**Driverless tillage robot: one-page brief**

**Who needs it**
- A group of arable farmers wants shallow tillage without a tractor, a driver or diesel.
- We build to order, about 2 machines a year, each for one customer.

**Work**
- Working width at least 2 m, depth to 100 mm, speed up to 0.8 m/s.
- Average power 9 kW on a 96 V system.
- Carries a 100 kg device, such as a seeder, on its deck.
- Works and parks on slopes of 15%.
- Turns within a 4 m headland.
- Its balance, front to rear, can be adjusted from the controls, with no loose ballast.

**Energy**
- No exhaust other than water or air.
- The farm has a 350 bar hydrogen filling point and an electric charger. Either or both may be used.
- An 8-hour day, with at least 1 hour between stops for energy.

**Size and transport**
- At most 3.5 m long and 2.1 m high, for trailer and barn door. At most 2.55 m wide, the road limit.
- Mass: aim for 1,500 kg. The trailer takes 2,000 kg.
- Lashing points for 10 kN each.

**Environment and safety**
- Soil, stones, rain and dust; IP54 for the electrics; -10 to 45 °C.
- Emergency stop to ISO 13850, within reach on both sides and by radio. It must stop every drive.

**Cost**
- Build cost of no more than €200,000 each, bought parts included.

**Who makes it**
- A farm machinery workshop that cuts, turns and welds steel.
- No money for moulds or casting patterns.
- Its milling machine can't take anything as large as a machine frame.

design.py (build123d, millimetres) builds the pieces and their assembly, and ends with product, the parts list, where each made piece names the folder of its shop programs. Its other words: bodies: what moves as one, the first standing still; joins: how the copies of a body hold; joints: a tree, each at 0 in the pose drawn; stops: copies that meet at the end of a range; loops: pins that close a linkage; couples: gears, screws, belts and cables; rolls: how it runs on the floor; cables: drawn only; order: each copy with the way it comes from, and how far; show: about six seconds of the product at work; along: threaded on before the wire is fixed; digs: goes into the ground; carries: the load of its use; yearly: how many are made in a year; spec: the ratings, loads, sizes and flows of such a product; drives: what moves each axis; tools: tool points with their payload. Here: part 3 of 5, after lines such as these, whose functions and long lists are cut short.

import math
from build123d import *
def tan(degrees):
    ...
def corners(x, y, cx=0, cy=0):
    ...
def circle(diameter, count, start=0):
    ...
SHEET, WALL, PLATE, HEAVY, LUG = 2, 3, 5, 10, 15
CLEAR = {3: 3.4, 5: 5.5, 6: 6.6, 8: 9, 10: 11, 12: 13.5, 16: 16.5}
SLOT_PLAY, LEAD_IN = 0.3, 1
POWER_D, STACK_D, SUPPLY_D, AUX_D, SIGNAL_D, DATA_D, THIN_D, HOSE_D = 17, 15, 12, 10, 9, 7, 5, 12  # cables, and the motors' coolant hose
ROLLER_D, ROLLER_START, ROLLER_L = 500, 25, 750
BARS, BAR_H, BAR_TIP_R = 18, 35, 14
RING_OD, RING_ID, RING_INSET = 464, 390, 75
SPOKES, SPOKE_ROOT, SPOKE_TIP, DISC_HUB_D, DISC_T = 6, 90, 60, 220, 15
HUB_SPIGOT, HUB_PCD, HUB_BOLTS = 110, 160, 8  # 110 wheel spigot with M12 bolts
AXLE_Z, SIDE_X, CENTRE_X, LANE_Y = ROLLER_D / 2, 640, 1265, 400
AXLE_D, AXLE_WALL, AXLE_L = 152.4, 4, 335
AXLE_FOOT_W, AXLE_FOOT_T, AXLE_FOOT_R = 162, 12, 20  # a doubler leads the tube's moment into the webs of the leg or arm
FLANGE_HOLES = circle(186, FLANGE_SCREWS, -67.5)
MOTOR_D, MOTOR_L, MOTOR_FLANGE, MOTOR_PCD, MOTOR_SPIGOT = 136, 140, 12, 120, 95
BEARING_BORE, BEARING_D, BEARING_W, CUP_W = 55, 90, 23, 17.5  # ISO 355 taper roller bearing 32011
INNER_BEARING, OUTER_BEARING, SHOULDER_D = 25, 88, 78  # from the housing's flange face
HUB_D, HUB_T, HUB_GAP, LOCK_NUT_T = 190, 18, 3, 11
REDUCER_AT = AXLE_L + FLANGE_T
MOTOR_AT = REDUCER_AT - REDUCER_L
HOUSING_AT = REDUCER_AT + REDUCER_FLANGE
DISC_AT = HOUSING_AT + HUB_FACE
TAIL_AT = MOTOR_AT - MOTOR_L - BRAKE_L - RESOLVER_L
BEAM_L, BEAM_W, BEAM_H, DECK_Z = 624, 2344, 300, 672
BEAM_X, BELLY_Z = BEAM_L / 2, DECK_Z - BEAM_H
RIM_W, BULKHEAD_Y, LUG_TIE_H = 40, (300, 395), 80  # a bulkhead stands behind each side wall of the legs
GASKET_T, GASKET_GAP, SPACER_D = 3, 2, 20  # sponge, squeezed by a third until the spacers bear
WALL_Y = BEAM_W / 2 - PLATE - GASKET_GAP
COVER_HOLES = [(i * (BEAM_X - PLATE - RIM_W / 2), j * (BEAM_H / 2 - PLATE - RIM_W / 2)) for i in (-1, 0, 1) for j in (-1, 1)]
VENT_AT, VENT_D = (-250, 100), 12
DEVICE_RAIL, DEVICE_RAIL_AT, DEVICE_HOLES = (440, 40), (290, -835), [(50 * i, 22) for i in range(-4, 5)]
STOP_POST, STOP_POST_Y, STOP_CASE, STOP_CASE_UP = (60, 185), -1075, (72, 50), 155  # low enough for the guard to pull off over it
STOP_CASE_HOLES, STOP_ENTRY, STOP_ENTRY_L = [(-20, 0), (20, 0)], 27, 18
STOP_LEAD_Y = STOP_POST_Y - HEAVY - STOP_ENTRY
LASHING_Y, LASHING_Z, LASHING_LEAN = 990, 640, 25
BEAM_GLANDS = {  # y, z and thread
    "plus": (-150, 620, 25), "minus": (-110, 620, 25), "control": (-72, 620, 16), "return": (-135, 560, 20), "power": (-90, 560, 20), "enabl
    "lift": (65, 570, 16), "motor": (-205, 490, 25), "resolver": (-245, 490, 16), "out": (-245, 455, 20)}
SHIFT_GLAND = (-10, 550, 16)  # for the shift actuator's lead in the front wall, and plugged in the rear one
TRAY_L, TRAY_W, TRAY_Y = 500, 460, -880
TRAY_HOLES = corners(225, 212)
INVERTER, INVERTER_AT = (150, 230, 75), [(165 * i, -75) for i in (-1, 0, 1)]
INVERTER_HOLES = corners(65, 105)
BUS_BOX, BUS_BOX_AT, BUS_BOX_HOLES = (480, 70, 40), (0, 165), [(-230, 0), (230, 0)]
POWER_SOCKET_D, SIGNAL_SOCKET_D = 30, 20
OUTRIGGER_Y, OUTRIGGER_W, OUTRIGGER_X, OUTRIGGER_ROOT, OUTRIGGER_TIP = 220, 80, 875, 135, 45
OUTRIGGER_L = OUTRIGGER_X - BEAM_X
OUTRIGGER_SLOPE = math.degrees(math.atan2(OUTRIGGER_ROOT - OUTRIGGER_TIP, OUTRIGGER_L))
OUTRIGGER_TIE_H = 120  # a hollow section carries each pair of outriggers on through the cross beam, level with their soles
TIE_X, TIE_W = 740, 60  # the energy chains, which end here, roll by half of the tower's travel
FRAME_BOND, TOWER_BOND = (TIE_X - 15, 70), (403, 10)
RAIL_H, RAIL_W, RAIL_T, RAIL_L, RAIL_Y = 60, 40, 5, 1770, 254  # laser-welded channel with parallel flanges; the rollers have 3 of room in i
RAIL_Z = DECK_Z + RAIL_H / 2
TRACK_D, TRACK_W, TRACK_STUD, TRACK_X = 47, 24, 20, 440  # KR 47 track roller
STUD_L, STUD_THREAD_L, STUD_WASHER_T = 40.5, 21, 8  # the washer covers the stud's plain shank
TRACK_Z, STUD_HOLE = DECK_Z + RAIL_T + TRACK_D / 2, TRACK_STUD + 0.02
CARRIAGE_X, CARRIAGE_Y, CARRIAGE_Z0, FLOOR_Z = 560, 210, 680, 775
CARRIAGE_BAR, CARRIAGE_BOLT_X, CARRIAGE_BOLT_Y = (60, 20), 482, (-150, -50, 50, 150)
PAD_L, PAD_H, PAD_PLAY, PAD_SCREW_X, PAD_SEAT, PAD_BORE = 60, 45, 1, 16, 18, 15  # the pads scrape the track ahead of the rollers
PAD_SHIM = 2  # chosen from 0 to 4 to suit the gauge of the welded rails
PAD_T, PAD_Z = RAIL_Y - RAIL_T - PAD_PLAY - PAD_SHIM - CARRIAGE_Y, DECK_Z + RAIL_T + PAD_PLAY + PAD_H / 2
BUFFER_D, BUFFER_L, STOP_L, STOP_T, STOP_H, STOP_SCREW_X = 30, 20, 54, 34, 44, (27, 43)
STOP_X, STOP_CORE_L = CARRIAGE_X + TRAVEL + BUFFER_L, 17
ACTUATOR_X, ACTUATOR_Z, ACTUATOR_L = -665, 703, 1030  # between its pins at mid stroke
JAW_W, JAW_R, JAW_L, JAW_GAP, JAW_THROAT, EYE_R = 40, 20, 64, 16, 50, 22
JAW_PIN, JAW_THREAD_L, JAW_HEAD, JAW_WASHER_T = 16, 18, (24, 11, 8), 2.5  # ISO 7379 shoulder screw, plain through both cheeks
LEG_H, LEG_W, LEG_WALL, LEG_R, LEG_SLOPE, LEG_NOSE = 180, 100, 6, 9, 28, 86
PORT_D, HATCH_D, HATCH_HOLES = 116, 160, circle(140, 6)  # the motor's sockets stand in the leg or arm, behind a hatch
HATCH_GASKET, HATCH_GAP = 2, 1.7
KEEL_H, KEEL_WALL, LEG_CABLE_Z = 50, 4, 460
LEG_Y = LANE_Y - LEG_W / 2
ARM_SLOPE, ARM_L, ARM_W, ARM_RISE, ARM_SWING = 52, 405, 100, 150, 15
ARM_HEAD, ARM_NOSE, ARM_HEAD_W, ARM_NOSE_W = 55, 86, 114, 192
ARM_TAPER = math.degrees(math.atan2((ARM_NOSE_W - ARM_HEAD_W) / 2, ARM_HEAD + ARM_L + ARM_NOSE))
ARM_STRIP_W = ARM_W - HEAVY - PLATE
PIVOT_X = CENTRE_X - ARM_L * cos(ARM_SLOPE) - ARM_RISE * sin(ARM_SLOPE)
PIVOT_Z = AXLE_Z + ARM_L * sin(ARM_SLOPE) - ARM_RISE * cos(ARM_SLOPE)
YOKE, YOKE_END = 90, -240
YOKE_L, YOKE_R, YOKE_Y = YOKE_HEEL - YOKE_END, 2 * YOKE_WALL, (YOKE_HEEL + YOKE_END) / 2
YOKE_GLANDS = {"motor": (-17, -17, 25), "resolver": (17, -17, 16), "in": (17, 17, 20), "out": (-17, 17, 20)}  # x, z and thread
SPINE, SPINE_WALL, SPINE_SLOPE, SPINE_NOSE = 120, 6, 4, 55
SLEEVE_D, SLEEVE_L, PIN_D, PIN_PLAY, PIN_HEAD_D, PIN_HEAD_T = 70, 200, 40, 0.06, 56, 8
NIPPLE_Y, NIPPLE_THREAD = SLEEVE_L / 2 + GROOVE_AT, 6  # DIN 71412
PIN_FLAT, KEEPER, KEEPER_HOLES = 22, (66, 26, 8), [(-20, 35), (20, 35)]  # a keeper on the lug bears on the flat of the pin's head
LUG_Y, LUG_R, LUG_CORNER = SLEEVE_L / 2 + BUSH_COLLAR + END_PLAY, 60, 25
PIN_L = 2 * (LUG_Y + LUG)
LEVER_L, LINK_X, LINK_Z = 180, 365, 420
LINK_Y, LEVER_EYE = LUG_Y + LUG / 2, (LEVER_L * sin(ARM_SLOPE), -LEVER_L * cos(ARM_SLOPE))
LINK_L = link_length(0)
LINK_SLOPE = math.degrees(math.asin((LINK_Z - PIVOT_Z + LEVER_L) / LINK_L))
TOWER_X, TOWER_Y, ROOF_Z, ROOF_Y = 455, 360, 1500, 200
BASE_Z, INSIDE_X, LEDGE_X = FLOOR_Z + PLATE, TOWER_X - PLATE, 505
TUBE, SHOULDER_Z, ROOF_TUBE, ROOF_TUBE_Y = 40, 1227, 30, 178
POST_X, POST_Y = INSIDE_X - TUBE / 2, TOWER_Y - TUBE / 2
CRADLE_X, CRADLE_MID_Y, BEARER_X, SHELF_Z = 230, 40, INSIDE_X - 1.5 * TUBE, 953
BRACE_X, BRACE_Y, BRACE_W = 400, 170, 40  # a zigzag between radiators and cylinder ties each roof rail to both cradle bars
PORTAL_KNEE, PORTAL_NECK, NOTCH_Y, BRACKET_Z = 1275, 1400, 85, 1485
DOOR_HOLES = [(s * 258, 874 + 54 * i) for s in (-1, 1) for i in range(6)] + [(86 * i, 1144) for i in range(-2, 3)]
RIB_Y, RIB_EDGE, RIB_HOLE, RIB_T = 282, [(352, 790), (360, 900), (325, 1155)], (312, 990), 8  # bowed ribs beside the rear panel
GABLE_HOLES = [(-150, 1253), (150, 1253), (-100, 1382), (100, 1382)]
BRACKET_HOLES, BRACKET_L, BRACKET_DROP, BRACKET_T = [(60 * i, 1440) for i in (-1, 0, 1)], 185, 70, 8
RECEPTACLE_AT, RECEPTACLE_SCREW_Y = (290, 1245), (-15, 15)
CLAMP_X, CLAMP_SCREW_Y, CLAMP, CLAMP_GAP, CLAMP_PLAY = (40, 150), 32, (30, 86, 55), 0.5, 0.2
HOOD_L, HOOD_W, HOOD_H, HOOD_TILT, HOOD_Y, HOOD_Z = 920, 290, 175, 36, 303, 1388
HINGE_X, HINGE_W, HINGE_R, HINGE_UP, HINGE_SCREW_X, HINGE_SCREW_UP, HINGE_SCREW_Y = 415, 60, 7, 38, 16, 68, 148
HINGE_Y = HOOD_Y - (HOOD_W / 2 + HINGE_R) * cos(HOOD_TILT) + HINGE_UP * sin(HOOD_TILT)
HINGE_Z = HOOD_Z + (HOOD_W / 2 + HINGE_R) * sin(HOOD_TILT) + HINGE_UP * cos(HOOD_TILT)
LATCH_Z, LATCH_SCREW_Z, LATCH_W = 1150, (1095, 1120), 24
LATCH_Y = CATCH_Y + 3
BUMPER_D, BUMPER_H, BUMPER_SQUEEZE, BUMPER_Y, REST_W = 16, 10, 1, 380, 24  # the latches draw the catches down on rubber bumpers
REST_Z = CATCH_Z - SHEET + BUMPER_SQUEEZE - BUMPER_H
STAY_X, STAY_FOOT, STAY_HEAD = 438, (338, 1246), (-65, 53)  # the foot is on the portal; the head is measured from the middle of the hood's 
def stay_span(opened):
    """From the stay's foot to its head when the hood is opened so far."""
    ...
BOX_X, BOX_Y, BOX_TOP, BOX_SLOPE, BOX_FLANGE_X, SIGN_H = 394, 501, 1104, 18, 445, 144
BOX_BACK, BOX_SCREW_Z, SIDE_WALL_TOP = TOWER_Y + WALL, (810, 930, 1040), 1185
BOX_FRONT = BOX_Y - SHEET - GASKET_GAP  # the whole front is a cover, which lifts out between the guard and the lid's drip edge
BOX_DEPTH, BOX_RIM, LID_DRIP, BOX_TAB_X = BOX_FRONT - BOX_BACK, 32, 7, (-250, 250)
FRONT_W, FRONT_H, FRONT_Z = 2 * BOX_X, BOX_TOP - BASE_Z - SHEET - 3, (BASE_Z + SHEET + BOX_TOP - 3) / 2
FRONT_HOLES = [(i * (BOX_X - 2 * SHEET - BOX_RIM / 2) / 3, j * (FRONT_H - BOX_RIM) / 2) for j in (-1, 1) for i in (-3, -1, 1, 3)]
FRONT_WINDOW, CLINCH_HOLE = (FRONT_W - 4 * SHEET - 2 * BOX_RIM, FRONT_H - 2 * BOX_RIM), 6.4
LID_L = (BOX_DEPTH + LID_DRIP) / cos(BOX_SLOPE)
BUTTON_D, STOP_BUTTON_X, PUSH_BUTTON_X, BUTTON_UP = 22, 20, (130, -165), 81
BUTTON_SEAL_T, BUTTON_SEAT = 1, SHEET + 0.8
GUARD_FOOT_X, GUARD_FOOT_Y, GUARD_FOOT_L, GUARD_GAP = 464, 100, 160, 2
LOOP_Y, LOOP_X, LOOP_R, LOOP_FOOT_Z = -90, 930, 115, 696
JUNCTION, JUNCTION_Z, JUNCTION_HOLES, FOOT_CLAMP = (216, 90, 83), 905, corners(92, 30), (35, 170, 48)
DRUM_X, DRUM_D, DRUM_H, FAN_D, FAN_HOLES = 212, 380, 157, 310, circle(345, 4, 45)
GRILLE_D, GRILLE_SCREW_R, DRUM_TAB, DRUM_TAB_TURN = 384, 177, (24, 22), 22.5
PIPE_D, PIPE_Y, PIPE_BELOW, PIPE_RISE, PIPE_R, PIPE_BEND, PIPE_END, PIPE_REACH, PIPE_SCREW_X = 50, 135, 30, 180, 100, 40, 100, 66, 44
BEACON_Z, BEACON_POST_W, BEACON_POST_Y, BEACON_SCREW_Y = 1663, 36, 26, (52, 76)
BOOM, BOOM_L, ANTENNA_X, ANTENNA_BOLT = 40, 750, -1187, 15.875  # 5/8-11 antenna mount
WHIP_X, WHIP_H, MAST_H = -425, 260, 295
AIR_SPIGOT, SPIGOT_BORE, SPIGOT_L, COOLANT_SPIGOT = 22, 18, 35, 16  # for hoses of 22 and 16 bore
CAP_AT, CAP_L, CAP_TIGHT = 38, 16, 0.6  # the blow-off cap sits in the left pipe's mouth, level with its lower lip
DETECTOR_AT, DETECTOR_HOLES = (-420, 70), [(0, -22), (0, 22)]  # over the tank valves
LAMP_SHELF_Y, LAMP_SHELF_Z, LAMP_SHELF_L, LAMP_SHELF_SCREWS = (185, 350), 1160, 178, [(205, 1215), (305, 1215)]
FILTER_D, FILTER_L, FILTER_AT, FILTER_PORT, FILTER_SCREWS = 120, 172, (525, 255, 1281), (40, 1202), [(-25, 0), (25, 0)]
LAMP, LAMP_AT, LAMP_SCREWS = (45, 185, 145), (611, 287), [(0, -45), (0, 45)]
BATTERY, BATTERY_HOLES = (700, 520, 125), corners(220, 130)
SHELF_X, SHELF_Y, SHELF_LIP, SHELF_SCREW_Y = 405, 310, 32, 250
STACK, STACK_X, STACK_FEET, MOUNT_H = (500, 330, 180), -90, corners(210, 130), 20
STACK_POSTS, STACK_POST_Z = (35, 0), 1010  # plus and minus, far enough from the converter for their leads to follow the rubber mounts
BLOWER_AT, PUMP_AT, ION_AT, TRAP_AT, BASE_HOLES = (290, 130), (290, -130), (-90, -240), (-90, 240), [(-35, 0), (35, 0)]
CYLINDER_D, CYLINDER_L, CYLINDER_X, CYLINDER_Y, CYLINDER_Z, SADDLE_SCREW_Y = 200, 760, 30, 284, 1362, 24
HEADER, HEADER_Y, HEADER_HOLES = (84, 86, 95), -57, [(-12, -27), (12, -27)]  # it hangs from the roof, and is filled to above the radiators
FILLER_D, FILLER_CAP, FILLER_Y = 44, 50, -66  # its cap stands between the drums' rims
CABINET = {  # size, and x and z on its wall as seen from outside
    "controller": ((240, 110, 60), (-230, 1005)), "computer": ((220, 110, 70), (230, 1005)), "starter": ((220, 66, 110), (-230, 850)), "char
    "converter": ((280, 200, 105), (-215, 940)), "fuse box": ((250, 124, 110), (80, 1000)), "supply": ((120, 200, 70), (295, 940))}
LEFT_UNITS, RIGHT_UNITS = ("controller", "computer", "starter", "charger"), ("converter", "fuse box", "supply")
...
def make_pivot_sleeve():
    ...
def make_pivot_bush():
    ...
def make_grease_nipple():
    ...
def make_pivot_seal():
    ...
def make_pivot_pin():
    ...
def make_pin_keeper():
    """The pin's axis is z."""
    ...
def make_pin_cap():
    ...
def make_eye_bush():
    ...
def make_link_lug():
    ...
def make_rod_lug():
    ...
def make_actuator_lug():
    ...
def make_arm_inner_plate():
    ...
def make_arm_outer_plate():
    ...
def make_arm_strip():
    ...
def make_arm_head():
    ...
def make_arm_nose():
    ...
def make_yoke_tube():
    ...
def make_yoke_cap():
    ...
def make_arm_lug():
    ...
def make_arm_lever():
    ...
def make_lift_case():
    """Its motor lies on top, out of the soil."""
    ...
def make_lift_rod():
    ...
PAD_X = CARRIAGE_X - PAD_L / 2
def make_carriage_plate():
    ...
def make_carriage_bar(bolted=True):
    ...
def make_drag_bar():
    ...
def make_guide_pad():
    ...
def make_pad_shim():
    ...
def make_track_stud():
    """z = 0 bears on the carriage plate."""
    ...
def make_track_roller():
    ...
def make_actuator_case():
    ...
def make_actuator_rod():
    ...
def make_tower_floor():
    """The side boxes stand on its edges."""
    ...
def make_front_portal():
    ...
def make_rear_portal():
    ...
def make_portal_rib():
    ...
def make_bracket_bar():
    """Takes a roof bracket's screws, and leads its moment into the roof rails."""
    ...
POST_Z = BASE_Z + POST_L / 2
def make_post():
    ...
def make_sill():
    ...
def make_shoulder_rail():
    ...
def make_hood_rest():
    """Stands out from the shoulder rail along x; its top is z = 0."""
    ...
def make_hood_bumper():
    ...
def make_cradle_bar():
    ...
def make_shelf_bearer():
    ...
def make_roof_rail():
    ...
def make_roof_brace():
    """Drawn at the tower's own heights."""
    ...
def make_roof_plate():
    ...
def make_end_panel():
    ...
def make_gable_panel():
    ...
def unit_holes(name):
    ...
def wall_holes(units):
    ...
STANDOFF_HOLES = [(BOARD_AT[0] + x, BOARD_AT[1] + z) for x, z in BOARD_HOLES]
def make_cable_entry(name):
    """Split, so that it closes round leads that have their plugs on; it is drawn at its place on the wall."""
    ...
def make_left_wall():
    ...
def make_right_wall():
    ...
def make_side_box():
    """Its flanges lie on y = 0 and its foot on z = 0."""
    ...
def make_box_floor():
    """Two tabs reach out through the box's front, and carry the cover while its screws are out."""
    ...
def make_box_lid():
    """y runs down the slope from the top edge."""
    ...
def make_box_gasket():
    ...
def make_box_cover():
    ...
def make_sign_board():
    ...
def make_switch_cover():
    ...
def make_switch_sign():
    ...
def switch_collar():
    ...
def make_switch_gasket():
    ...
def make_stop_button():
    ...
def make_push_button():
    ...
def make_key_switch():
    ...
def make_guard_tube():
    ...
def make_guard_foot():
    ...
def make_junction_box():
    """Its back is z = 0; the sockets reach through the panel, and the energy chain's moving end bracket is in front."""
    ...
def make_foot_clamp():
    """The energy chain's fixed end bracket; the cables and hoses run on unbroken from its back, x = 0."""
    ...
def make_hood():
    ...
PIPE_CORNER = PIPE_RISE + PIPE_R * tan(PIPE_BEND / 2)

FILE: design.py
def make_pipe_foot():
    with BuildPart() as foot:
        with BuildSketch():
            SlotOverall(2 * PIPE_SCREW_X + 24, PIPE_D + 16)
        extrude(amount=PLATE)
        Hole((PIPE_D + SLOT_PLAY) / 2)
        holes([(-PIPE_SCREW_X, 0), (PIPE_SCREW_X, 0)], CLEAR[5])
    return foot.part


def make_beacon_post():
    top = BEACON_Z - ROOF_Z - PLATE
    with BuildPart() as post:
        extrude(Plane.YZ * folded([(-22, top), (BEACON_POST_Y, top), (BEACON_POST_Y, 0), (BEACON_SCREW_Y[1] + 12, 0)], PLATE, 8), BEACON_POST_W / 2, both=True)
        holes([(0, y) for y in BEACON_SCREW_Y], CLEAR[5])
        Hole(CLEAR[12] / 2)
    return post.part


def make_beacon():
    with BuildPart() as beacon:
        Cylinder(29, 46, align=UP)
        fillet(beacon.edges().sort_by(Axis.Z)[-1], 24)
        Cylinder(6, 20, align=DOWN)
    return beacon.part


def make_whip_aerial():
    with BuildPart() as whip:
        revolve(half_section([(0, -22), (12, -22), (12, 0), (26, 0), (26, 10), (12, 40), (5, 44), (3, WHIP_H), (0, WHIP_H)]))
    return whip.part


def make_roof_bracket():
    """Its back is x = 0 and its top z = 0."""
    with BuildPart() as bracket:
        extrude(Plane.XZ * folded([(BRACKET_L, 0), (0, 0), (0, -BRACKET_DROP)], BRACKET_T, 15), NOTCH_Y, both=True)
        chamfer(bracket.edges().filter_by(Axis.Z).group_by(Axis.X)[-1], 30)
        holes([(y, z - BRACKET_Z) for y, z in BRACKET_HOLES], CLEAR[8], Plane.YZ)
        holes([(x, s * CLAMP_SCREW_Y) for x in CLAMP_X for s in (-1, 1)], 6)
    return bracket.part


BOOM_SLOT = [(20, -20), (20, -4), (16, -4), (16, -10), (14, -10), (10, -6), (10, 6), (14, 10), (16, 10), (16, 4), (20, 4)]  # slot 8 profile
BOOM_SECTION = [(x * c - y * s, x * s + y * c) for c, s in ((1, 0), (0, 1), (-1, 0), (0, -1)) for x, y in BOOM_SLOT]
BOOM_ROOT = -TOWER_X - 15
BOOM_BOLT_X = BOOM_ROOT - ANTENNA_X


def make_boom():
    with BuildPart() as boom:
        extrude(Plane.YZ * outline(BOOM_SECTION), BOOM_L)
        holes([(BOOM_BOLT_X, 0)], CLEAR[16])
    return boom.part


def make_boom_clamp():
    """It stands clear of the bracket, so that its screws press it on the boom."""
    with BuildPart() as clamp:
        with Locations((0, 0, CLAMP_GAP)):
            Box(CLAMP[0], CLAMP[1], CLAMP[2] - CLAMP_GAP, align=UP)
        Box(CLAMP[0], BOOM + CLAMP_PLAY, BOOM, align=UP, mode=Mode.SUBTRACT)
        holes([(0, -CLAMP_SCREW_Y), (0, CLAMP_SCREW_Y)], CLEAR[6])
    return clamp.part


def make_antenna_base():
    with BuildPart() as base:
        revolve(half_section([(ANTENNA_BOLT, 0), (60, 0), (84, 14), (84, 22), (0, 22), (0, 18), (ANTENNA_BOLT, 18)]))
    return base.part


def make_antenna_dome():
    with BuildPart() as dome:
        Cylinder(47, 24, align=UP)
        fillet(dome.edges().sort_by(Axis.Z)[-1], 18)
    return dome.part


RADAR_H = 20


def make_radar():
    with BuildPart() as radar:
        with BuildSketch():
            RectangleRounded(56, 56, 8)
        extrude(amount=-RADAR_H)
        Hole(CLEAR[16] / 2)
    return radar.part


def make_radio_mast():
    with BuildPart() as mast:
        with BuildSketch():
            SlotOverall(2 * CLAMP_SCREW_Y + 20, 40, rotation=90)
        extrude(amount=8)
        revolve(half_section([(0, 0), (36, 0), (36, 70), (25, 78), (25, MAST_H - 3), (19, MAST_H), (0, MAST_H)]))
        holes([(0, -CLAMP_SCREW_Y), (0, CLAMP_SCREW_Y)], CLEAR[6])
    return mast.part


def make_radio_receiver():
    with BuildPart() as receiver:
        with BuildSketch():
            with Locations((-22, 0)):
                RectangleRounded(100, 110, 14)
        extrude(amount=CLAMP[2])
        fillet(receiver.edges().group_by(Axis.Z)[-1], 8)
        holes([(0, -CLAMP_SCREW_Y), (0, CLAMP_SCREW_Y)], CLEAR[6])
    return receiver.part


LAMP_SHELF_HOLES = [(FILTER_AT[0] + x, FILTER_AT[1] + y) for x, y in FILTER_SCREWS] + [(LAMP_AT[0] + x, LAMP_AT[1] + y) for x, y in LAMP_SCREWS]


def make_lamp_shelf():
    """Its back is x = 0, its underside z = 0."""
    with BuildPart() as shelf:
        extrude(Plane.XZ.offset(-LAMP_SHELF_Y[1]) * folded([(0, 74), (0, 0), (LAMP_SHELF_L, 0)], PLATE, PLATE), LAMP_SHELF_Y[1] - LAMP_SHELF_Y[0])
        holes([(y, z - LAMP_SHELF_Z) for y, z in LAMP_SHELF_SCREWS], CLEAR[5], Plane.YZ)
        holes([(FILTER_AT[1], FILTER_PORT[1] - LAMP_SHELF_Z)], FILTER_PORT[0] + 2, Plane.YZ)
        holes([(x - TOWER_X, y) for x, y in LAMP_SHELF_HOLES], CLEAR[6])
    return shelf.part


def make_air_filter():
    """The origin is on its axis, above the foot."""
    foot = LAMP_SHELF_Z + PLATE - FILTER_AT[2]
    with BuildPart() as canister:
        bosses([(0, 0)], FILTER_D, FILTER_L, Plane.XZ.offset(27 - FILTER_L))
        with Locations((0, 0, foot)):
            Box(80, 46, -foot - 40, align=UP)
        bosses([(0, FILTER_PORT[1] - FILTER_AT[2])], FILTER_PORT[0], 45, Plane.YZ.offset(-80))
        bosses([(0, FILTER_PORT[1] - FILTER_AT[2])], AIR_SPIGOT, 15, Plane.YZ.offset(-95))
        holes([(0, 0)], FILTER_D - 16, Plane.XZ.offset(27), 20)
        holes(FILTER_SCREWS, 6, Plane.XY.offset(foot), 12)
    return canister.part


def make_lamp_housing():
    depth, width, height = LAMP
    with BuildPart() as housing:
        with BuildSketch(Plane.YZ):
            RectangleRounded(width, height, 10, align=FROM_Y)
        extrude(amount=depth / 2, both=True)
        with Locations((depth / 2, 0, height / 2)):
            Box(12, width - 36, height - 30, mode=Mode.SUBTRACT)
        holes(LAMP_SCREWS, 6, depth=12)
    return housing.part


def make_lamp_lens():
    with BuildPart() as lens:
        Box(4, LAMP[1] - 36, LAMP[2] - 30)
    return lens.part


# ---- Energy and controls

def make_shelf():
    """Its underside is z = 0."""
    with BuildPart() as shelf:
        extrude(Plane.YZ * folded([(-SHELF_Y, PLATE - SHELF_LIP), (-SHELF_Y, 0), (SHELF_Y, 0), (SHELF_Y, PLATE - SHELF_LIP)], PLATE, PLATE), BEARER_X - TUBE / 2 - 5, both=True)
        with BuildSketch():
            RectangleRounded(2 * SHELF_X, 2 * SHELF_Y - 40, 8)
        extrude(amount=PLATE)
        holes(corners(BEARER_X, SHELF_SCREW_Y), CLEAR[5])
        holes([(cx + x, cy + y) for cx, cy in (BLOWER_AT, PUMP_AT, ION_AT, TRAP_AT) for x, y in BASE_HOLES], CLEAR[6])
        holes([(STACK_X + x, y) for x, y in STACK_FEET], CLEAR[8])
    return shelf.part


BATTERY_POST_X, BATTERY_POST_Y, BATTERY_POST_Z = BATTERY[0] / 2 + 18, 190, (32, 70)  # touch-proof sockets behind the rear panel


def make_battery():
    length, width, height = BATTERY
    with BuildPart() as battery:
        with BuildSketch():
            RectangleRounded(length, width, 15)
        extrude(amount=height - 4)
        with GridLocations(160, 0, 4, 1):
            Box(130, width - 60, height, align=UP)
        with Locations((BATTERY_POST_X, BATTERY_POST_Y - 14, sum(BATTERY_POST_Z) / 2)):
            Box(36, 50, 76, align=(Align.CENTER, Align.MAX, Align.CENTER))
        bosses([(BATTERY_POST_X, z) for z in BATTERY_POST_Z], POWER_SOCKET_D, 14, Plane.XZ.offset(-BATTERY_POST_Y))
        holes(BATTERY_HOLES, 8, depth=18)
    return battery.part


def make_fuel_cell():
    length, width, height = STACK
    with BuildPart() as stack:
        Box(length - 60, width - 16, height - 8, align=UP)
        with GridLocations(length - 30, 0, 2, 1):
            Box(30, width, height, align=UP)
        with GridLocations(70, 0, 6, 1):
            Box(16, width - 8, height - 4, align=UP)
        bosses([(BLOWER_AT[1], 58)], AIR_SPIGOT, 12, Plane.YZ.offset(length / 2))
        bosses([(PUMP_AT[1], 36)], COOLANT_SPIGOT, 12, Plane.YZ.offset(length / 2))
        bosses([(x - STACK_X, STACK_POST_Z - SHELF_Z - PLATE - MOUNT_H) for x in STACK_POSTS], 20, 20, Plane.XZ.offset(-width / 2 - 10))
        holes(STACK_FEET, 8, depth=16)
    return stack.part


def make_rubber_mount():
    with BuildPart() as mount:
        revolve(half_section([(8, 0), (40, 0), (40, 3), (34, MOUNT_H / 2), (40, MOUNT_H - 3), (40, MOUNT_H), (8, MOUNT_H), (8, MOUNT_H + 12), (0, MOUNT_H + 12), (0, 12), (8, 12)]))
    return mount.part


def make_shelf_unit(diameter, length, head=0):
    """A round unit that lies along x on a foot, with a wider head at its -x end."""
    axis = max(diameter, head) / 2 + 8
    with BuildPart() as unit:
        Box(100, diameter * 0.7, axis, align=UP)
        bosses([(0, axis)], diameter, length, Plane.YZ.offset(-length / 2))
        if head:
            bosses([(0, axis)], head, 45, Plane.YZ.offset(-length / 2))
        holes(BASE_HOLES, 6, depth=12)
    return unit.part


def make_blower():
    return make_shelf_unit(100, 140, 140)


def make_coolant_pump():
    return make_shelf_unit(76, 140, 96)


def make_ion_filter():
    return make_shelf_unit(70, 220)


def make_water_trap():
    with BuildPart() as trap:
        Box(100, 60, 16, align=UP)
        Cylinder(40, 90, align=UP)
        bosses([(0, 0)], 90, 30, Plane.XY.offset(90))
        holes(BASE_HOLES, 6, depth=12)
    return trap.part


def make_gas_cylinder():
    with BuildPart() as cylinder:
        Cylinder(CYLINDER_D / 2, CYLINDER_L, rotation=(0, 90, 0))
        fillet(cylinder.edges().filter_by(GeomType.CIRCLE), 70)
        holes([(0, 0)], 25, Plane.YZ.offset(-CYLINDER_L / 2), 24)
    return cylinder.part


def make_tank_valve():
    with BuildPart() as valve:
        bosses([(0, 0)], 50, 20, Plane.YZ.offset(-20))
        bosses([(0, 0)], 25, 20, Plane.YZ)
        with Locations((-42, 0, 0)):
            Box(44, 60, 60)
        bosses([(-42, 0)], 36, 65)
    return valve.part


def make_cylinder_strap():
    foot = SHOULDER_Z - CYLINDER_Z
    with BuildPart() as strap:
        with BuildSketch(Plane.YZ):
            Circle(CYLINDER_D / 2 + 5)
            add(outline(mirrored([(36, foot), (60, -80)])))
            Circle(CYLINDER_D / 2, mode=Mode.SUBTRACT)
        extrude(amount=TUBE / 2, both=True)
        holes([(0, -SADDLE_SCREW_Y), (0, SADDLE_SCREW_Y)], 8, Plane.XY.offset(foot), 20)
    return strap.part


def make_regulator():
    with BuildPart() as regulator:
        Box(70, 130, 60, align=UP)
        bosses([(0, -25)], 56, 120)
        holes([(0, -CRADLE_MID_Y), (0, CRADLE_MID_Y)], 8, depth=20)
    return regulator.part


def make_receptacle():
    """Its back is x = 0, and its nipple looks along y, out of the open hood."""
    with BuildPart() as receptacle:
        with Locations((0, 0, -13)):
            Box(56, 56, 63, align=(Align.MIN, Align.CENTER, Align.MIN))
        bosses([(40, 30)], 25, 40, Plane.XZ.offset(-68))  # H35 nipple, ISO 17268
        holes([(-y, 0) for y in RECEPTACLE_SCREW_Y], 5, Plane.YZ.reverse(), 10)
    return receptacle.part


def make_header_tank():
    """Hangs from z = 0."""
    neck = PLATE + DRUM_H
    with BuildPart() as tank:
        with BuildSketch():
            with Locations((0, HEADER_Y)):
                RectangleRounded(*HEADER[:2], 10)
        extrude(amount=-HEADER[2])
        bosses([(0, FILLER_Y)], FILLER_D, neck)
        bosses([(0, FILLER_Y)], FILLER_CAP, 20, Plane.XY.offset(neck))
        holes(HEADER_HOLES, 5, depth=10)
    return tank.part


def make_gas_detector():
    with BuildPart() as detector:
        Box(36, 64, 24, align=DOWN)
        Cylinder(11, 36, align=DOWN)
        holes(DETECTOR_HOLES, 5, depth=10)
    return detector.part


def unit_sockets(name):
    """For each lead: where its socket stands on the unit as seen on the wall, the way that it looks, and the lead's diameter."""
    (length, height, _), (x, z) = CABINET[name]
    leads = {lead: (TOP if entry > z else BOTTOM, along, out, d) for lead, (along, entry, out, d) in WALL_LEADS.get(name, {}).items()}
    return {lead: (Vector(x + i * length / 2, along, out) if i else Vector(along, z + j * height / 2, out), Vector(i, j), d)
            for lead, ((i, j), along, out, d) in {**leads, **BOX_LEADS[name]}.items()}

def make_cabinet_unit(name, fins=0):
    """A sealed unit on a base plate, whose corners are left free for its screws."""
    (length, height, depth), middle = CABINET[name]
    with BuildPart() as unit:
        with BuildSketch():
            RectangleRounded(length, height, 8)
        extrude(amount=depth)
        if fins:
            with Locations((0, 0, depth)), GridLocations((length - 2 * UNIT_CORNER) / fins, 0, fins, 1):
                Box(6, height, 20, mode=Mode.SUBTRACT)
        with Locations(*[(x, y, UNIT_BASE) for x, y in unit_holes(name)]):
            Box(UNIT_CORNER, UNIT_CORNER, depth, align=UP, mode=Mode.SUBTRACT)
        for at, looks, d in unit_sockets(name).values():
            bosses([(0, 0)], d + 2 * SOCKET_RIM, SOCKET_H, Plane(at - Vector(middle), z_dir=looks))
        holes(unit_holes(name), CLEAR[5])
    return unit.part


def make_fuse_box():
    """The isolator's handle, with an eye for a padlock, and the capped charging socket stand in a collar that seals against the cover."""
    front = Plane.XY.offset(CABINET["fuse box"][0][2]) * Pos(0, SWITCH_UP)
    with BuildPart() as box:
        add(make_cabinet_unit("fuse box"))
        extrude(front * switch_collar(), BOX_DEPTH + GASKET_GAP - SWITCH_GAP - CABINET["fuse box"][0][2])
        with Locations(front * Pos(SWITCH_X, 0)):
            Cylinder(25, 20, align=UP)
        with Locations(front * Pos(-SWITCH_X, 0)):
            Cylinder(25, 4, align=UP)
            Box(10, 46, 22, align=UP)
        with Locations(front * Pos(-SWITCH_X, 12, 13) * Rot(0, 90, 0)):
            Cylinder(4, 10, mode=Mode.SUBTRACT)
    return box.part


def make_stop_board():
    with BuildPart() as board:
        with BuildSketch():
            Rectangle(*BOARD)
        extrude(amount=BOARD_T)
        holes(BOARD_HOLES, BOARD_HOLE_D)
    return board.part


# ---- Standard fasteners

def make_screw(kind, d, length):
    with BuildPart() as screw:
        if kind == "hex":
            flats, height = {12: (18, 7.5), 16: (24, 10), ANTENNA_BOLT: (23.8, 10)}[d]
            with BuildSketch():
                RegularPolygon(flats / 2, 6, major_radius=False)
            extrude(amount=height)
        else:
            head, height, key = {"cap": {3: (5.5, 3, 2.5), 6: (10, 6, 5), 8: (13, 8, 6), 10: (16, 10, 8), 12: (18, 12, 10)},
                                 "button": {5: (9.5, 2.75, 3), 6: (10.5, 3.3, 4), 8: (14, 4.4, 5)}}[kind][d]
            crown = [(head, height)] if kind == "cap" else [(head, 0.15 * height), (0.85 * head, 0.55 * height), (0.5 * head, height)]
            revolve(half_section([(0, 0), (head, 0), *crown, (0, height)]))
            with BuildSketch(Plane.XY.offset(height)):
                RegularPolygon(key / 2, 6, major_radius=False)
            extrude(amount=-0.55 * height, mode=Mode.SUBTRACT)
        Cylinder(d / 2, length, align=DOWN)
    return screw.part


def make_shoulder_screw():
    head, height, key = JAW_HEAD
    with BuildPart() as screw:
        revolve(half_section([(0, height), (head, height), (head, 0), (JAW_PIN - 0.03, 0), (JAW_PIN - 0.03, 0.5 - JAW_W), (JAW_PIN - 1, -JAW_W), (12, -JAW_W),
                              (12, -JAW_W - JAW_THREAD_L), (0, -JAW_W - JAW_THREAD_L)]))
        with BuildSketch(Plane.XY.offset(height)):
            RegularPolygon(key / 2, 6, major_radius=False)
        extrude(amount=-0.55 * height, mode=Mode.SUBTRACT)
    return screw.part


def make_nut(d, flats, height, collar=0):
    with BuildPart() as nut:
        with BuildSketch():
            RegularPolygon(flats / 2, 6, major_radius=False)
        extrude(amount=height)
        if collar:
            Cylinder(0.47 * flats, height + collar, align=UP)
        Hole(d / 2)
    return nut.part


def make_washer(bore, diameter, thickness):
    with BuildPart() as washer:
        Cylinder(diameter / 2, thickness, align=UP)
        Hole(bore / 2)
    return washer.part


def make_clinch_nut():
    with BuildPart() as nut:
        revolve(half_section([(5, -0.9), (CLINCH_HOLE, -0.9), (CLINCH_HOLE, 0), (8.7, 0), (8.7, 2), (5, 2)]))
    return nut.part


def make_standoff():
    with BuildPart() as standoff:
        Cylinder(STANDOFF_D / 2, STANDOFF_L, align=UP)
        Hole(1.5)
    return standoff.part


# ---- Places

ENDS = [Location(), Rot(0, 0, 180)]  # rear and right, then front and left
ACROSS, ALONG, FLIP = Plane.YZ.location, Plane.XZ.location, Rot(180, 0, 0)
OUTWARD = Plane((0, 0, 0), (-1, 0, 0), (0, 1, 0)).location  # a plate seen from the right side
ALONG_Y = Rot(0, 0, 90)
ARM = Pos(PIVOT_X, 0, PIVOT_Z) * Rot(0, ARM_SLOPE, 0)
ARM_BOX = ARM * Pos(0, 0, ARM_RISE)
SPINE_AT = Pos(PIVOT_X, 0, PIVOT_Z) * Rot(0, -SPINE_SLOPE, 0)
LINK = Pos(LINK_X, LINK_Y, LINK_Z) * Rot(0, LINK_SLOPE, 0)
ACTUATOR = Pos(ACTUATOR_X, 0, ACTUATOR_Z)
LEGS = [Pos(SIDE_X, s * LEG_Y, AXLE_Z) * Rot(0, LEG_SLOPE, 0) for s in (1, -1)]
STATIONS = [(SIDE_X, LANE_Y, 1, LEG_SLOPE), (SIDE_X, -LANE_Y, -1, LEG_SLOPE), (CENTRE_X, LANE_Y, -1, ARM_SLOPE)]
AXLES = [end * Plane((x, y, AXLE_Z), (0, 0, -1), (0, way, 0)).location for end in ENDS for x, y, way, _ in STATIONS]
TAILS = [axle * Pos(0, 0, TAIL_AT) * Rot(0, 0, way * (90 + slope)) for axle, (_, _, way, slope) in zip(AXLES, 2 * STATIONS)]  # x runs up the leg or arm
HATCHES = [end * leg * face * Pos(0, 0, LEG_W / 2) for end in ENDS for leg, face in zip(LEGS, (ALONG, OUTWARD))]
HATCHES += [end * ARM_BOX * Pos(ARM_L, LANE_Y + ARM_W, 0) * OUTWARD for end in ENDS]
PIN_HEADS = [end * ARM * Pos(0, -PIN_L / 2, 0) * ALONG for end in ENDS]
ROLLERS = ["rear right", "rear left", "rear centre", "front left", "front right", "front centre"]
OUTRIGGERS = [end * Pos(BEAM_X, s * OUTRIGGER_Y, DECK_Z) for end in ENDS for s in (1, -1)]
COVERS = [end * Pos(0, -WALL_Y, BELLY_Z + BEAM_H / 2) * ALONG for end in ENDS]
STOP_POSTS = [end * Pos(0, STOP_POST_Y, DECK_Z) * ALONG for end in ENDS]
TRAYS = [end * Pos(0, TRAY_Y, BELLY_Z + PLATE) for end in ENDS]
TRACKS = [end * Pos(s * TRACK_X, CARRIAGE_Y, TRACK_Z) * OUTWARD for end in ENDS for s in (1, -1)]
PADS = [end * Pos(s * PAD_X, CARRIAGE_Y + PAD_SHIM, PAD_Z) * OUTWARD for end in ENDS for s in (1, -1)]
STOPS = [end * Pos(STOP_X, s * (RAIL_Y - RAIL_T - STOP_T / 2), RAIL_Z) * Rot(-90 * s, 0, 0) for end in ENDS for s in (1, -1)]
PORTALS = [end * Pos(INSIDE_X, 0, 0) * ACROSS for end in ENDS]
JUNCTIONS = [end * Pos(TOWER_X + SHEET, LOOP_Y, JUNCTION_Z) * ACROSS for end in ENDS]
WALLS = [end * Pos(0, TOWER_Y, 0) * OUTWARD for end in ENDS]
LIDS = [end * Pos(0, BOX_BACK, BOX_TOP + BOX_DEPTH * tan(BOX_SLOPE)) * Rot(-BOX_SLOPE, 0, 0) for end in ENDS]
FRONTS = [end * Pos(0, BOX_FRONT, FRONT_Z) * OUTWARD for end in ENDS]
HOODS = [end * Pos(0, HOOD_Y, HOOD_Z) * Rot(-HOOD_TILT, 0, 0) for end in ENDS]
HINGES = [end * Pos(s * HINGE_X, HINGE_Y, HINGE_Z) for end in ENDS for s in (1, -1)]
LATCHES = [end * Pos(s * POST_X, LATCH_Y, LATCH_Z) for end in ENDS for s in (1, -1)]
RESTS = [end * Pos(s * POST_X, TOWER_Y, REST_Z) * ALONG_Y for end in ENDS for s in (1, -1)]
STAYS = [end * Plane((STAY_X, *STAY_FOOT), (0, stay_span(0).X, stay_span(0).Y), (1, 0, 0)).location for end in ENDS]
PIPE_ENDS = [end * Pos(0, PIPE_Y, ROOF_Z - PIPE_BELOW) for end in ENDS]
DRUMS = [end * Pos(DRUM_X, 0, ROOF_Z) for end in ENDS]
GRILLES = [drum * Pos(0, 0, DRUM_H) * Rot(0, 0, DRUM_TAB_TURN) for drum in DRUMS]
VENT_MOUTH = ENDS[1] * Pos(0, PIPE_Y, ROOF_Z + PIPE_CORNER) * Rot(-PIPE_BEND, 0, 0) * Pos(0, 0, PIPE_R * tan(PIPE_BEND / 2) + CAP_AT)
BRACKETS = [end * Pos(TOWER_X, 0, BRACKET_Z) for end in ENDS]
CYLINDERS = [Pos(CYLINDER_X, s * CYLINDER_Y, CYLINDER_Z) for s in (1, -1)]
SHELF = Pos(0, 0, SHELF_Z + PLATE)
JAW_PINS = [end * LINK * Pos(x, 0, 0) for end in ENDS for x in (0, LINK_L)] + [ACTUATOR * Pos(x, 0, 0) for x in (0, ACTUATOR_L)]
BUTTONS = [lid * Pos(x, LID_L - BUTTON_UP) for lid in LIDS for x in (STOP_BUTTON_X, *PUSH_BUTTON_X)]


def gland_places(thread):
    places = [Pos(BEAM_X, y, z) * ACROSS for y, z, size in BEAM_GLANDS.values() if size == thread]
    places += [ARM_BOX * Pos(x, YOKE_END - PLATE, z) * ALONG for x, z, size in YOKE_GLANDS.values() if size == thread]
    return [end * place for end in ENDS for place in places]


def on_wall(name):
    return WALLS[name in LEFT_UNITS] * Pos(*CABINET[name][1], WALL)


def unit_fixings(z, turn=Location()):
    return spread(WALLS[:1], wall_holes(RIGHT_UNITS), z, turn) + spread(WALLS[1:], wall_holes(LEFT_UNITS), z, turn)


def spread(places, points, z=0, turn=Location()):
    return [place * Pos(x, y, z) * turn for place in places for x, y in points]


def each(places, piece):
    return [place * piece for place in places]


def both(place, piece):
    return [end * place * piece for end in ENDS]


def on_axles(z, piece, turn=Location()):
    return [axle * Pos(0, 0, z) * turn * piece for axle in AXLES]


HERE, ORIGIN = [Location()], [(0, 0)]

if __name__ == "__main__":
    m5_short, m5_medium, m5_long = (make_screw("button", 5, length) for length in (8, 10, 12))
    m6_button, m6_cap, m8_button, m8_cap = (make_screw(*size) for size in (("button", 6, 16), ("cap", 6, 16), ("button", 8, 16), ("cap", 8, 20)))
    m12_nut = make_nut(12, 18, 10.8, 3.6)
    assembly = Compound(children=[
        Pos(0, 0, BELLY_Z) * make_belly_plate(),  # Belly plate-1
        Pos(0, 0, DECK_Z - PLATE) * make_deck_plate(),  # Deck plate-1
        *both(Pos(BEAM_X - PLATE, 0, BELLY_Z) * ACROSS, make_beam_wall()),  # Beam wall
        *each(spread(ENDS, [(0, -y) for y in BULKHEAD_Y], BELLY_Z + BEAM_H / 2, ALONG), make_bulkhead()),  # Bulkhead
        Pos(0, 0, BELLY_Z + PLATE + SPINE / 2) * make_spine_tie(),  # Spine tie-1
        *both(Pos(0, OUTRIGGER_Y, DECK_Z - OUTRIGGER_ROOT + OUTRIGGER_TIE_H / 2), make_outrigger_tie()),  # Outrigger tie
        *both(Pos(PLATE - BEAM_X, LINK_Y + PLATE / 2, BELLY_Z + PLATE + LUG_TIE_H / 2) * ALONG, make_lug_tie()),  # Lug tie
        *each(spread(COVERS, ORIGIN, -HEAVY), make_beam_rim()),  # Beam rim
        *each(COVERS, make_cover_gasket()),  # Cover gasket
        *each(spread(COVERS, COVER_HOLES), make_washer(10.5, SPACER_D, GASKET_GAP)),  # Gasket spacer
        *each(spread(COVERS, ORIGIN, GASKET_GAP), make_end_plate()),  # End plate
        *each(spread(COVERS, COVER_HOLES, GASKET_GAP + PLATE), make_screw("button", 8, 20)),  # End plate screw
        *each(spread(COVERS, [VENT_AT], GASKET_GAP + PLATE), make_beam_vent()),  # Beam vent
        *each([end * Pos(s * DEVICE_RAIL_AT[0] - PLATE / 2, DEVICE_RAIL_AT[1], DECK_Z) * ACROSS for end in ENDS for s in (1, -1)], make_device_rail()),  # Device rail
        *each(STOP_POSTS, make_stop_post()),  # Stop post
        *each(spread(STOP_POSTS, [(0, STOP_CASE_UP)], HEAVY), make_stop_case()),  # Stop case
        *each(spread(STOP_POSTS, [(0, STOP_CASE_UP)], HEAVY + STOP_CASE[1]), make_stop_head()),  # Stop head
        *each(spread(STOP_POSTS, [(x, STOP_CASE_UP + y) for x, y in STOP_CASE_HOLES], 0, FLIP), make_screw("button", 5, 20)),  # Stop case screw
        *each(spread(ENDS, [(0, STOP_LEAD_Y)], DECK_Z), make_gland(12, THIN_D)),  # Deck gland
        *each([o * Pos(0, y, 0) * ALONG for o in OUTRIGGERS for y in (OUTRIGGER_W / 2, PLATE - OUTRIGGER_W / 2)], make_outrigger_web()),  # Outrigger web
        *each(spread(OUTRIGGERS, ORIGIN, -PLATE), make_outrigger_top()),  # Outrigger top
        *each([o * Pos(0, 0, -OUTRIGGER_ROOT) * Rot(0, -OUTRIGGER_SLOPE, 0) * Pos(PLATE * tan(OUTRIGGER_SLOPE), 0, 0) for o in OUTRIGGERS], make_outrigger_sole()),  # Outrigger sole
        *each(spread(OUTRIGGERS, [(OUTRIGGER_L, 0)], -OUTRIGGER_TIP / 2, ACROSS), make_outrigger_cap()),  # Outrigger cap
        *both(Pos(TIE_X, 0, DECK_Z - LUG), make_tie_bar()),  # Tie bar
        ACTUATOR * Pos(0, LUG / 2, 0) * ALONG * make_actuator_lug(),  # Actuator lug-1
        *both(Pos(0, RAIL_Y, RAIL_Z) * ALONG, make_rail()),  # Rail
        *each(STOPS, make_rail_stop()),  # Rail stop
        *each(spread(STOPS, [(x, 0) for x in STOP_SCREW_X], STOP_T / 2 + RAIL_T), m8_cap),  # Stop screw
        *each([stop * Rot(0, -90, 0) for stop in STOPS], make_buffer()),  # Buffer
        *both(LEGS[0], make_leg_a()),  # Leg A
        *both(LEGS[1], make_leg_b()),  # Leg B
        *each([end * leg * Pos(LEG_NOSE, 0, 0) * ACROSS for end in ENDS for leg in LEGS], make_leg_cap()),  # Leg cap
        *both(Pos(0, LEG_Y, BELLY_Z - KEEL_H / 2), make_keel()),  # Keel
        *both(SPINE_AT, make_spine()),  # Spine
        *both(SPINE_AT * Pos(SPINE_NOSE, 0, 0) * ACROSS, make_spine_cap()),  # Spine cap
        *both(SPINE_AT * ALONG, make_pivot_sleeve()),  # Pivot sleeve
        *each([end * ARM * way * Pos(0, 0, SLEEVE_L / 2) for end in ENDS for way in (OUTWARD, ALONG)], make_pivot_bush()),  # Pivot bush
        *each(spread([end * SPINE_AT for end in ENDS], [(0, NIPPLE_Y), (0, -NIPPLE_Y)], SLEEVE_D / 2), make_grease_nipple()),  # Grease nipple
        *each([end * ARM * way * Pos(0, 0, (SLEEVE_L / 2 + LUG_Y) / 2) for end in ENDS for way in (OUTWARD, ALONG)], make_pivot_seal()),  # Pivot seal
        *both(Pos(LINK_X, LINK_Y + LUG / 2, LINK_Z) * ALONG, make_link_lug()),  # Link lug
        *each([end * Pos(x, y, z) * ACROSS * Rot(0, 0, -LASHING_LEAN) for end in ENDS for s in (1, -1)
               for x, y, z in ((BEAM_X, s * LASHING_Y, LASHING_Z), (OUTRIGGER_X + LUG, s * OUTRIGGER_Y, DECK_Z - OUTRIGGER_TIP / 2))], make_lashing_ring()),  # Lashing ring
        *each([end * Pos(BEAM_X - PLATE, s * LASHING_Y, LASHING_Z) * Rot(0, -90, 0) for end in ENDS for s in (1, -1)], m12_nut),  # Lashing nut
        *each(gland_places(25), make_gland(25, POWER_D)),  # Power gland
        *each(gland_places(16), make_gland(16, SIGNAL_D)),  # Signal gland
        *each(gland_places(20), make_gland(20, HOSE_D)),  # Hose gland
        *each(gland_places(12), make_gland(12, THIN_D)),  # Enable gland
        ENDS[1] * Pos(BEAM_X, *SHIFT_GLAND[:2]) * ACROSS * make_gland(SHIFT_GLAND[2], SIGNAL_D),  # Shift gland-1
        Pos(BEAM_X, *SHIFT_GLAND[:2]) * ACROSS * make_blanking_plug(SHIFT_GLAND[2]),  # Blanking plug-1
        *each(TRAYS, make_cooling_plate()),  # Cooling plate
        *each(spread(TRAYS, TRAY_HOLES, -PLATE, FLIP), m8_button),  # Cooling plate screw
        *each(spread(TRAYS, INVERTER_AT, HEAVY), make_inverter()),  # Inverter
        *each(spread(spread(TRAYS, INVERTER_AT), INVERTER_HOLES, HEAVY + 8), m6_cap),  # Inverter screw
        *each(spread(TRAYS, [BUS_BOX_AT], HEAVY), make_bus_box()),  # Bus box
        *each(spread(spread(TRAYS, [BUS_BOX_AT]), BUS_BOX_HOLES, HEAVY + 8), m6_cap),  # Bus box screw
        *both(ARM_BOX * Pos(0, LANE_Y + HEAVY, 0) * ALONG, make_arm_inner_plate()),  # Arm inner plate
        *both(ARM_BOX * Pos(0, LANE_Y + ARM_W, 0) * ALONG, make_arm_outer_plate()),  # Arm outer plate
        *each([end * ARM_BOX * Pos(PLATE - ARM_HEAD, LANE_Y + HEAVY + ARM_STRIP_W / 2, 0) * turn * Pos(0, 0, -ARM_HEAD_W / 2 - PLATE * tan(ARM_TAPER)) * Rot(0, ARM_TAPER, 0)
               for end in ENDS for turn in (Location(), FLIP)], make_arm_strip()),  # Arm strip
        *both(ARM_BOX * Pos(-ARM_HEAD, LANE_Y + HEAVY + ARM_STRIP_W / 2, ARM_HEAD_W / 2) * Rot(0, 90, 0), make_arm_head()),  # Arm head
        *both(ARM_BOX * Pos(ARM_L + ARM_NOSE - PLATE, LANE_Y + HEAVY + ARM_STRIP_W / 2, ARM_NOSE_W / 2) * Rot(0, 90, 0), make_arm_nose()),  # Arm nose
        *both(ARM_BOX * Pos(0, YOKE_Y, 0) * ACROSS, make_yoke_tube()),  # Yoke tube
        *both(ARM_BOX * Pos(0, YOKE_END, 0) * ALONG, make_yoke_cap()),  # Yoke cap
        *both(ARM * Pos(0, -LUG_Y, 0) * ALONG, make_arm_lug()),  # Arm lug
        *both(ARM * Pos(0, LUG_Y + LUG, 0) * ALONG, make_arm_lever()),  # Arm lever
        *each(PIN_HEADS, make_pivot_pin()),  # Pivot pin
        *each(PIN_HEADS, make_pin_keeper()),  # Pin keeper
        *each(spread(PIN_HEADS, KEEPER_HOLES, KEEPER[2]), m8_cap),  # Keeper screw
        *both(ARM * Pos(0, PIN_L / 2, 0) * OUTWARD, make_pin_cap()),  # Pin cap
        *both(ARM * Pos(0, PIN_L / 2 + PLATE, 0) * OUTWARD, make_screw("hex", 12, 25)),  # Pin bolt
        *both(LINK, make_lift_case()),  # Lift case
        *both(LINK, make_lift_rod()),  # Lift rod
        *each(spread(JAW_PINS, ORIGIN, 0, ALONG), make_eye_bush()),  # Eye bush
        *each(spread(JAW_PINS, [(0, JAW_W / 2)], 0, OUTWARD), make_shoulder_screw()),  # Jaw bolt
        *each(spread(JAW_PINS, [(0, -JAW_W / 2)], 0, ALONG), make_washer(13, 24, JAW_WASHER_T)),  # Jaw washer
        *each(spread(JAW_PINS, [(0, -JAW_W / 2 - JAW_WASHER_T)], 0, ALONG), m12_nut),  # Jaw nut
        *each(spread(TAILS, ORIGIN, -TAIL_AT), make_axle_foot()),  # Axle foot
        *on_axles(AXLE_FOOT_T, make_axle_tube()),  # Axle tube
        *on_axles(AXLE_L, make_axle_flange()),  # Axle flange
        *each(HATCHES, make_leg_gasket()),  # Leg gasket
        *each(spread(HATCHES, ORIGIN, HATCH_GAP), make_leg_hatch()),  # Leg hatch
        *each(spread(HATCHES, HATCH_HOLES, HATCH_GAP + WALL), m5_long),  # Hatch screw
        *on_axles(MOTOR_AT, make_motor_stator()),  # Motor stator
        *on_axles(MOTOR_AT, make_motor_rotor()),  # Motor rotor
        *on_axles(MOTOR_AT - MOTOR_L, make_motor_brake()),  # Motor brake
        *each(TAILS, make_motor_resolver()),  # Motor resolver
        *each(spread(AXLES, circle(MOTOR_PCD, 4, 45), MOTOR_AT - MOTOR_FLANGE, FLIP), make_screw("cap", 8, 25)),  # Motor screw
        *on_axles(REDUCER_AT, make_reducer_case()),  # Reducer case
        *on_axles(REDUCER_AT, make_reducer_sun()),  # Reducer sun
        *on_axles(REDUCER_AT, make_reducer_carrier()),  # Reducer carrier
        *on_axles(HOUSING_AT, make_bearing_housing()),  # Bearing housing
        *each(spread(AXLES, FLANGE_HOLES, AXLE_L, FLIP), make_screw("cap", 10, 50)),  # Housing screw
        *each([a * Pos(0, 0, HOUSING_AT + z) * turn for a in AXLES for z, turn in ((INNER_BEARING, Location()), (OUTER_BEARING + BEARING_W, FLIP))], make_bearing_cup()),  # Bearing cup
        *each([a * Pos(0, 0, HOUSING_AT + z) * turn for a in AXLES for z, turn in ((INNER_BEARING, Location()), (OUTER_BEARING + BEARING_W, FLIP))], make_bearing_cone()),  # Bearing cone
        *on_axles(HOUSING_AT + SEAL_AT, make_shaft_seal()),  # Shaft seal
        *on_axles(HOUSING_AT, make_stub_shaft()),  # Stub shaft
        *on_axles(HOUSING_AT + INNER_BEARING - LOCK_NUT_T, make_lock_nut()),  # Lock nut
        *on_axles(DISC_AT, make_hub_disc()),  # Hub disc
        *on_axles(ROLLER_START + RING_INSET, make_inner_ring()),  # Inner ring
        *on_axles(ROLLER_START + ROLLER_L - RING_INSET - HEAVY, make_roller_ring()),  # Roller ring
        *each([a * Rot(0, 0, 360 * i / BARS) * Plane(((ROLLER_D - BAR_H) / 2, -HEAVY / 2, ROLLER_START + ROLLER_L / 2), (0, 0, 1), (0, 1, 0)).location
               for a in AXLES for i in range(BARS)], make_roller_bar()),  # Roller bar
        *each(spread(AXLES, circle(HUB_PCD, HUB_BOLTS), DISC_AT + DISC_T), make_screw("hex", 12, 35)),  # Hub bolt
        *both(Pos(0, CARRIAGE_Y, TRACK_Z) * ALONG, make_carriage_plate()),  # Carriage plate
        *both(Pos(CARRIAGE_BOLT_X, 0, FLOOR_Z), make_carriage_bar()),  # Carriage bar
        Pos(ACTUATOR_X + ACTUATOR_L, 0, FLOOR_Z) * make_drag_bar(),  # Drag bar-1
        ACTUATOR * Pos(ACTUATOR_L, LUG / 2, 0) * ALONG * Rot(0, 0, -90) * make_rod_lug(),  # Rod lug-1
        *each(TRACKS, make_track_stud()),  # Track stud
        *each(TRACKS, make_track_roller()),  # Track roller
        *each(spread(TRACKS, ORIGIN, -LUG, FLIP), make_washer(21, 44, STUD_WASHER_T)),  # Track washer
        *each(spread(TRACKS, ORIGIN, -LUG - STUD_WASHER_T, FLIP), make_nut(TRACK_STUD, 30, 10)),  # Track nut
        *each(PADS, make_guide_pad()),  # Guide pad
        *each(spread(PADS, ORIGIN, -PAD_SHIM), make_pad_shim()),  # Pad shim
        *each(spread(PADS, [(-PAD_SCREW_X, 0), (PAD_SCREW_X, 0)], PAD_SEAT), make_screw("cap", 8, 35)),  # Pad screw
        ACTUATOR * make_actuator_case(),  # Actuator case-1
        ACTUATOR * make_actuator_rod(),  # Actuator rod-1
        Pos(0, 0, FLOOR_Z) * make_tower_floor(),  # Tower floor-1
        PORTALS[0] * make_rear_portal(),  # Rear portal-1
        PORTALS[1] * make_front_portal(),  # Front portal-1
        *each([PORTALS[0] * Pos(0, 0, PLATE + RIB_T / 2) * Rot(0, turn, 0) for turn in (0, 180)], make_portal_rib()),  # Portal rib
        *each([end * Plane((s * POST_X, POST_Y, POST_Z), (0, 0, 1), (0, 1, 0)).location for end in ENDS for s in (1, -1)], make_post()),  # Post
        *both(Pos(POST_X, 0, BASE_Z + TUBE / 2) * ALONG_Y, make_sill()),  # Sill
        *both(Pos(0, POST_Y, SHOULDER_Z - TUBE / 2), make_shoulder_rail()),  # Shoulder rail
        *each(RESTS, make_hood_rest()),  # Hood rest
        *each(spread(RESTS, [(BUMPER_Y - TOWER_Y, 0)]), make_hood_bumper()),  # Hood bumper
        *both(Pos(CRADLE_X, 0, SHOULDER_Z) * ALONG_Y, make_cradle_bar()),  # Cradle bar
        *both(Pos(BEARER_X, 0, SHELF_Z - TUBE / 2) * ALONG_Y, make_shelf_bearer()),  # Shelf bearer
        *both(Pos(0, ROOF_TUBE_Y, ROOF_Z - PLATE - ROOF_TUBE / 2), make_roof_rail()),  # Roof rail
        *both(Pos(0, BRACE_Y, 0) * ALONG, make_roof_brace()),  # Roof brace
        *each(spread(PORTALS, ORIGIN, -HEAVY), make_bracket_bar()),  # Bracket bar
        Pos(0, 0, ROOF_Z - PLATE) * make_roof_plate(),  # Roof plate-1
        *both(Pos(CARRIAGE_BOLT_X, 0, BASE_Z), make_screw("cap", 12, 25)),  # Tower screw
        *each([Pos(*FRAME_BOND, DECK_Z), Pos(*TOWER_BOND, BASE_Z)], m5_short),  # Bonding screw
        *both(Location(), make_guard_tube()),  # Guard tube
        *each([end * Pos(0, GUARD_FOOT_Y, BASE_Z) * turn * Pos(GUARD_FOOT_X, 0, 0) for end in ENDS for turn in ENDS], make_guard_foot()),  # Guard foot
        *each(spread(ENDS, [(CARRIAGE_BOLT_X, y) for y in CARRIAGE_BOLT_Y], FLOOR_Z - CARRIAGE_BAR[1], FLIP), make_screw("cap", 12, 40)),  # Guard screw
        *each(spread(PORTALS, ORIGIN, PLATE), make_end_panel()),  # End panel
        *each(spread(PORTALS, DOOR_HOLES, PLATE + SHEET), m5_short),  # Panel screw
        *each(spread(PORTALS, ORIGIN, PLATE), make_gable_panel()),  # Gable panel
        *each(spread(PORTALS, GABLE_HOLES, PLATE + SHEET), m5_short),  # Gable screw
        *each(JUNCTIONS, make_junction_box()),  # Junction box
        *each(spread(JUNCTIONS, JUNCTION_HOLES, -SHEET, FLIP), m5_long),  # Junction screw
        *both(Pos(FOOT_X, LOOP_Y, DECK_Z), make_foot_clamp()),  # Foot clamp
        *each(spread(ENDS, LOOP_FEET, DECK_Z + 4), m6_cap),  # Foot screw
        WALLS[0] * make_right_wall(),  # Right wall-1
        WALLS[1] * make_left_wall(),  # Left wall-1

        *each(spread(WALLS[1:], WALL_PORTS), make_grommet(WALL_PORT_D, WALL)),  # Wall grommet
        WALLS[0] * make_cable_entry("converter"),  # Converter entry-1
        WALLS[0] * make_cable_entry("fuse box"),  # Fuse box entry-1
        WALLS[0] * make_cable_entry("supply"),  # Supply entry-1
        WALLS[1] * make_cable_entry("controller"),  # Controller entry-1
        WALLS[1] * make_cable_entry("computer"),  # Computer entry-1
        on_wall("converter") * make_cabinet_unit("converter"),  # Fuel cell converter-1
        on_wall("fuse box") * make_fuse_box(),  # Fuse box-1
        on_wall("supply") * make_cabinet_unit("supply", 5),  # Supply converter-1
        on_wall("controller") * make_cabinet_unit("controller"),  # Controller-1
        on_wall("computer") * make_cabinet_unit("computer", 9),  # Navigation computer-1
        on_wall("starter") * make_cabinet_unit("starter"),  # Starter battery-1
        on_wall("charger") * make_cabinet_unit("charger", 7),  # Starter charger-1
        *each(unit_fixings(0, FLIP), make_clinch_nut()),  # Unit nut
        *each(unit_fixings(WALL + UNIT_BASE), m5_long),  # Unit screw
        *each(spread(WALLS[1:], STANDOFF_HOLES), make_standoff()),  # Standoff
        WALLS[1] * Pos(*BOARD_AT, STANDOFF_L) * make_stop_board(),  # Stop relay board-1
        *each(spread(WALLS[1:], STANDOFF_HOLES, STANDOFF_L + BOARD_T), make_screw("cap", 3, 8)),  # Board screw
        *both(Pos(0, BOX_BACK, BASE_Z), make_side_box()),  # Side box
        *both(Pos(0, BOX_BACK, BASE_Z), make_box_floor()),  # Box floor
        *each(LIDS, make_box_lid()),  # Box lid
        *each(spread(WALLS, [(s * POST_X, z) for s in (-1, 1) for z in BOX_SCREW_Z], WALL + SHEET), m5_long),  # Box screw
        *each(spread(FRONTS, FRONT_HOLES, -SHEET, FLIP), make_clinch_nut()),  # Cover nut
        *each(FRONTS, make_box_gasket()),  # Box gasket
        *each(spread(FRONTS, FRONT_HOLES), make_washer(10.5, SPACER_D, GASKET_GAP)),  # Cover spacer
        FRONTS[0] * Pos(*SWITCH_AT, GASKET_GAP - SWITCH_GAP) * make_switch_gasket(),  # Switch gasket-1
        FRONTS[0] * Pos(0, 0, GASKET_GAP) * make_switch_cover(),  # Switch cover-1
        FRONTS[1] * Pos(0, 0, GASKET_GAP) * make_box_cover(),  # Box cover-1
        FRONTS[0] * Pos(0, 0, GASKET_GAP + SHEET) * make_switch_sign(),  # Switch sign-1
        FRONTS[1] * Pos(0, 0, GASKET_GAP + SHEET) * make_sign_board(),  # Sign board-1
        *[front * Pos(x, z, GASKET_GAP + (2 if z > 0 else 1) * SHEET) * m5_long for front in FRONTS for x, z in FRONT_HOLES],  # Cover screw
        *each(spread(BUTTONS, ORIGIN, SHEET), make_washer(BUTTON_D, 28, BUTTON_SEAL_T)),  # Button seal
        *each(spread(BUTTONS[::3], ORIGIN, BUTTON_SEAT), make_stop_button()),  # Stop button
        *each(spread(BUTTONS[1:3] + BUTTONS[5:], ORIGIN, BUTTON_SEAT), make_push_button()),  # Push button
        BUTTONS[4] * Pos(0, 0, BUTTON_SEAT) * make_key_switch(),  # Key switch-1
        *each(spread(BUTTONS, ORIGIN, 0, FLIP), make_nut(BUTTON_D, 27, 6)),  # Button nut
        *each(HOODS, make_hood()),  # Hood
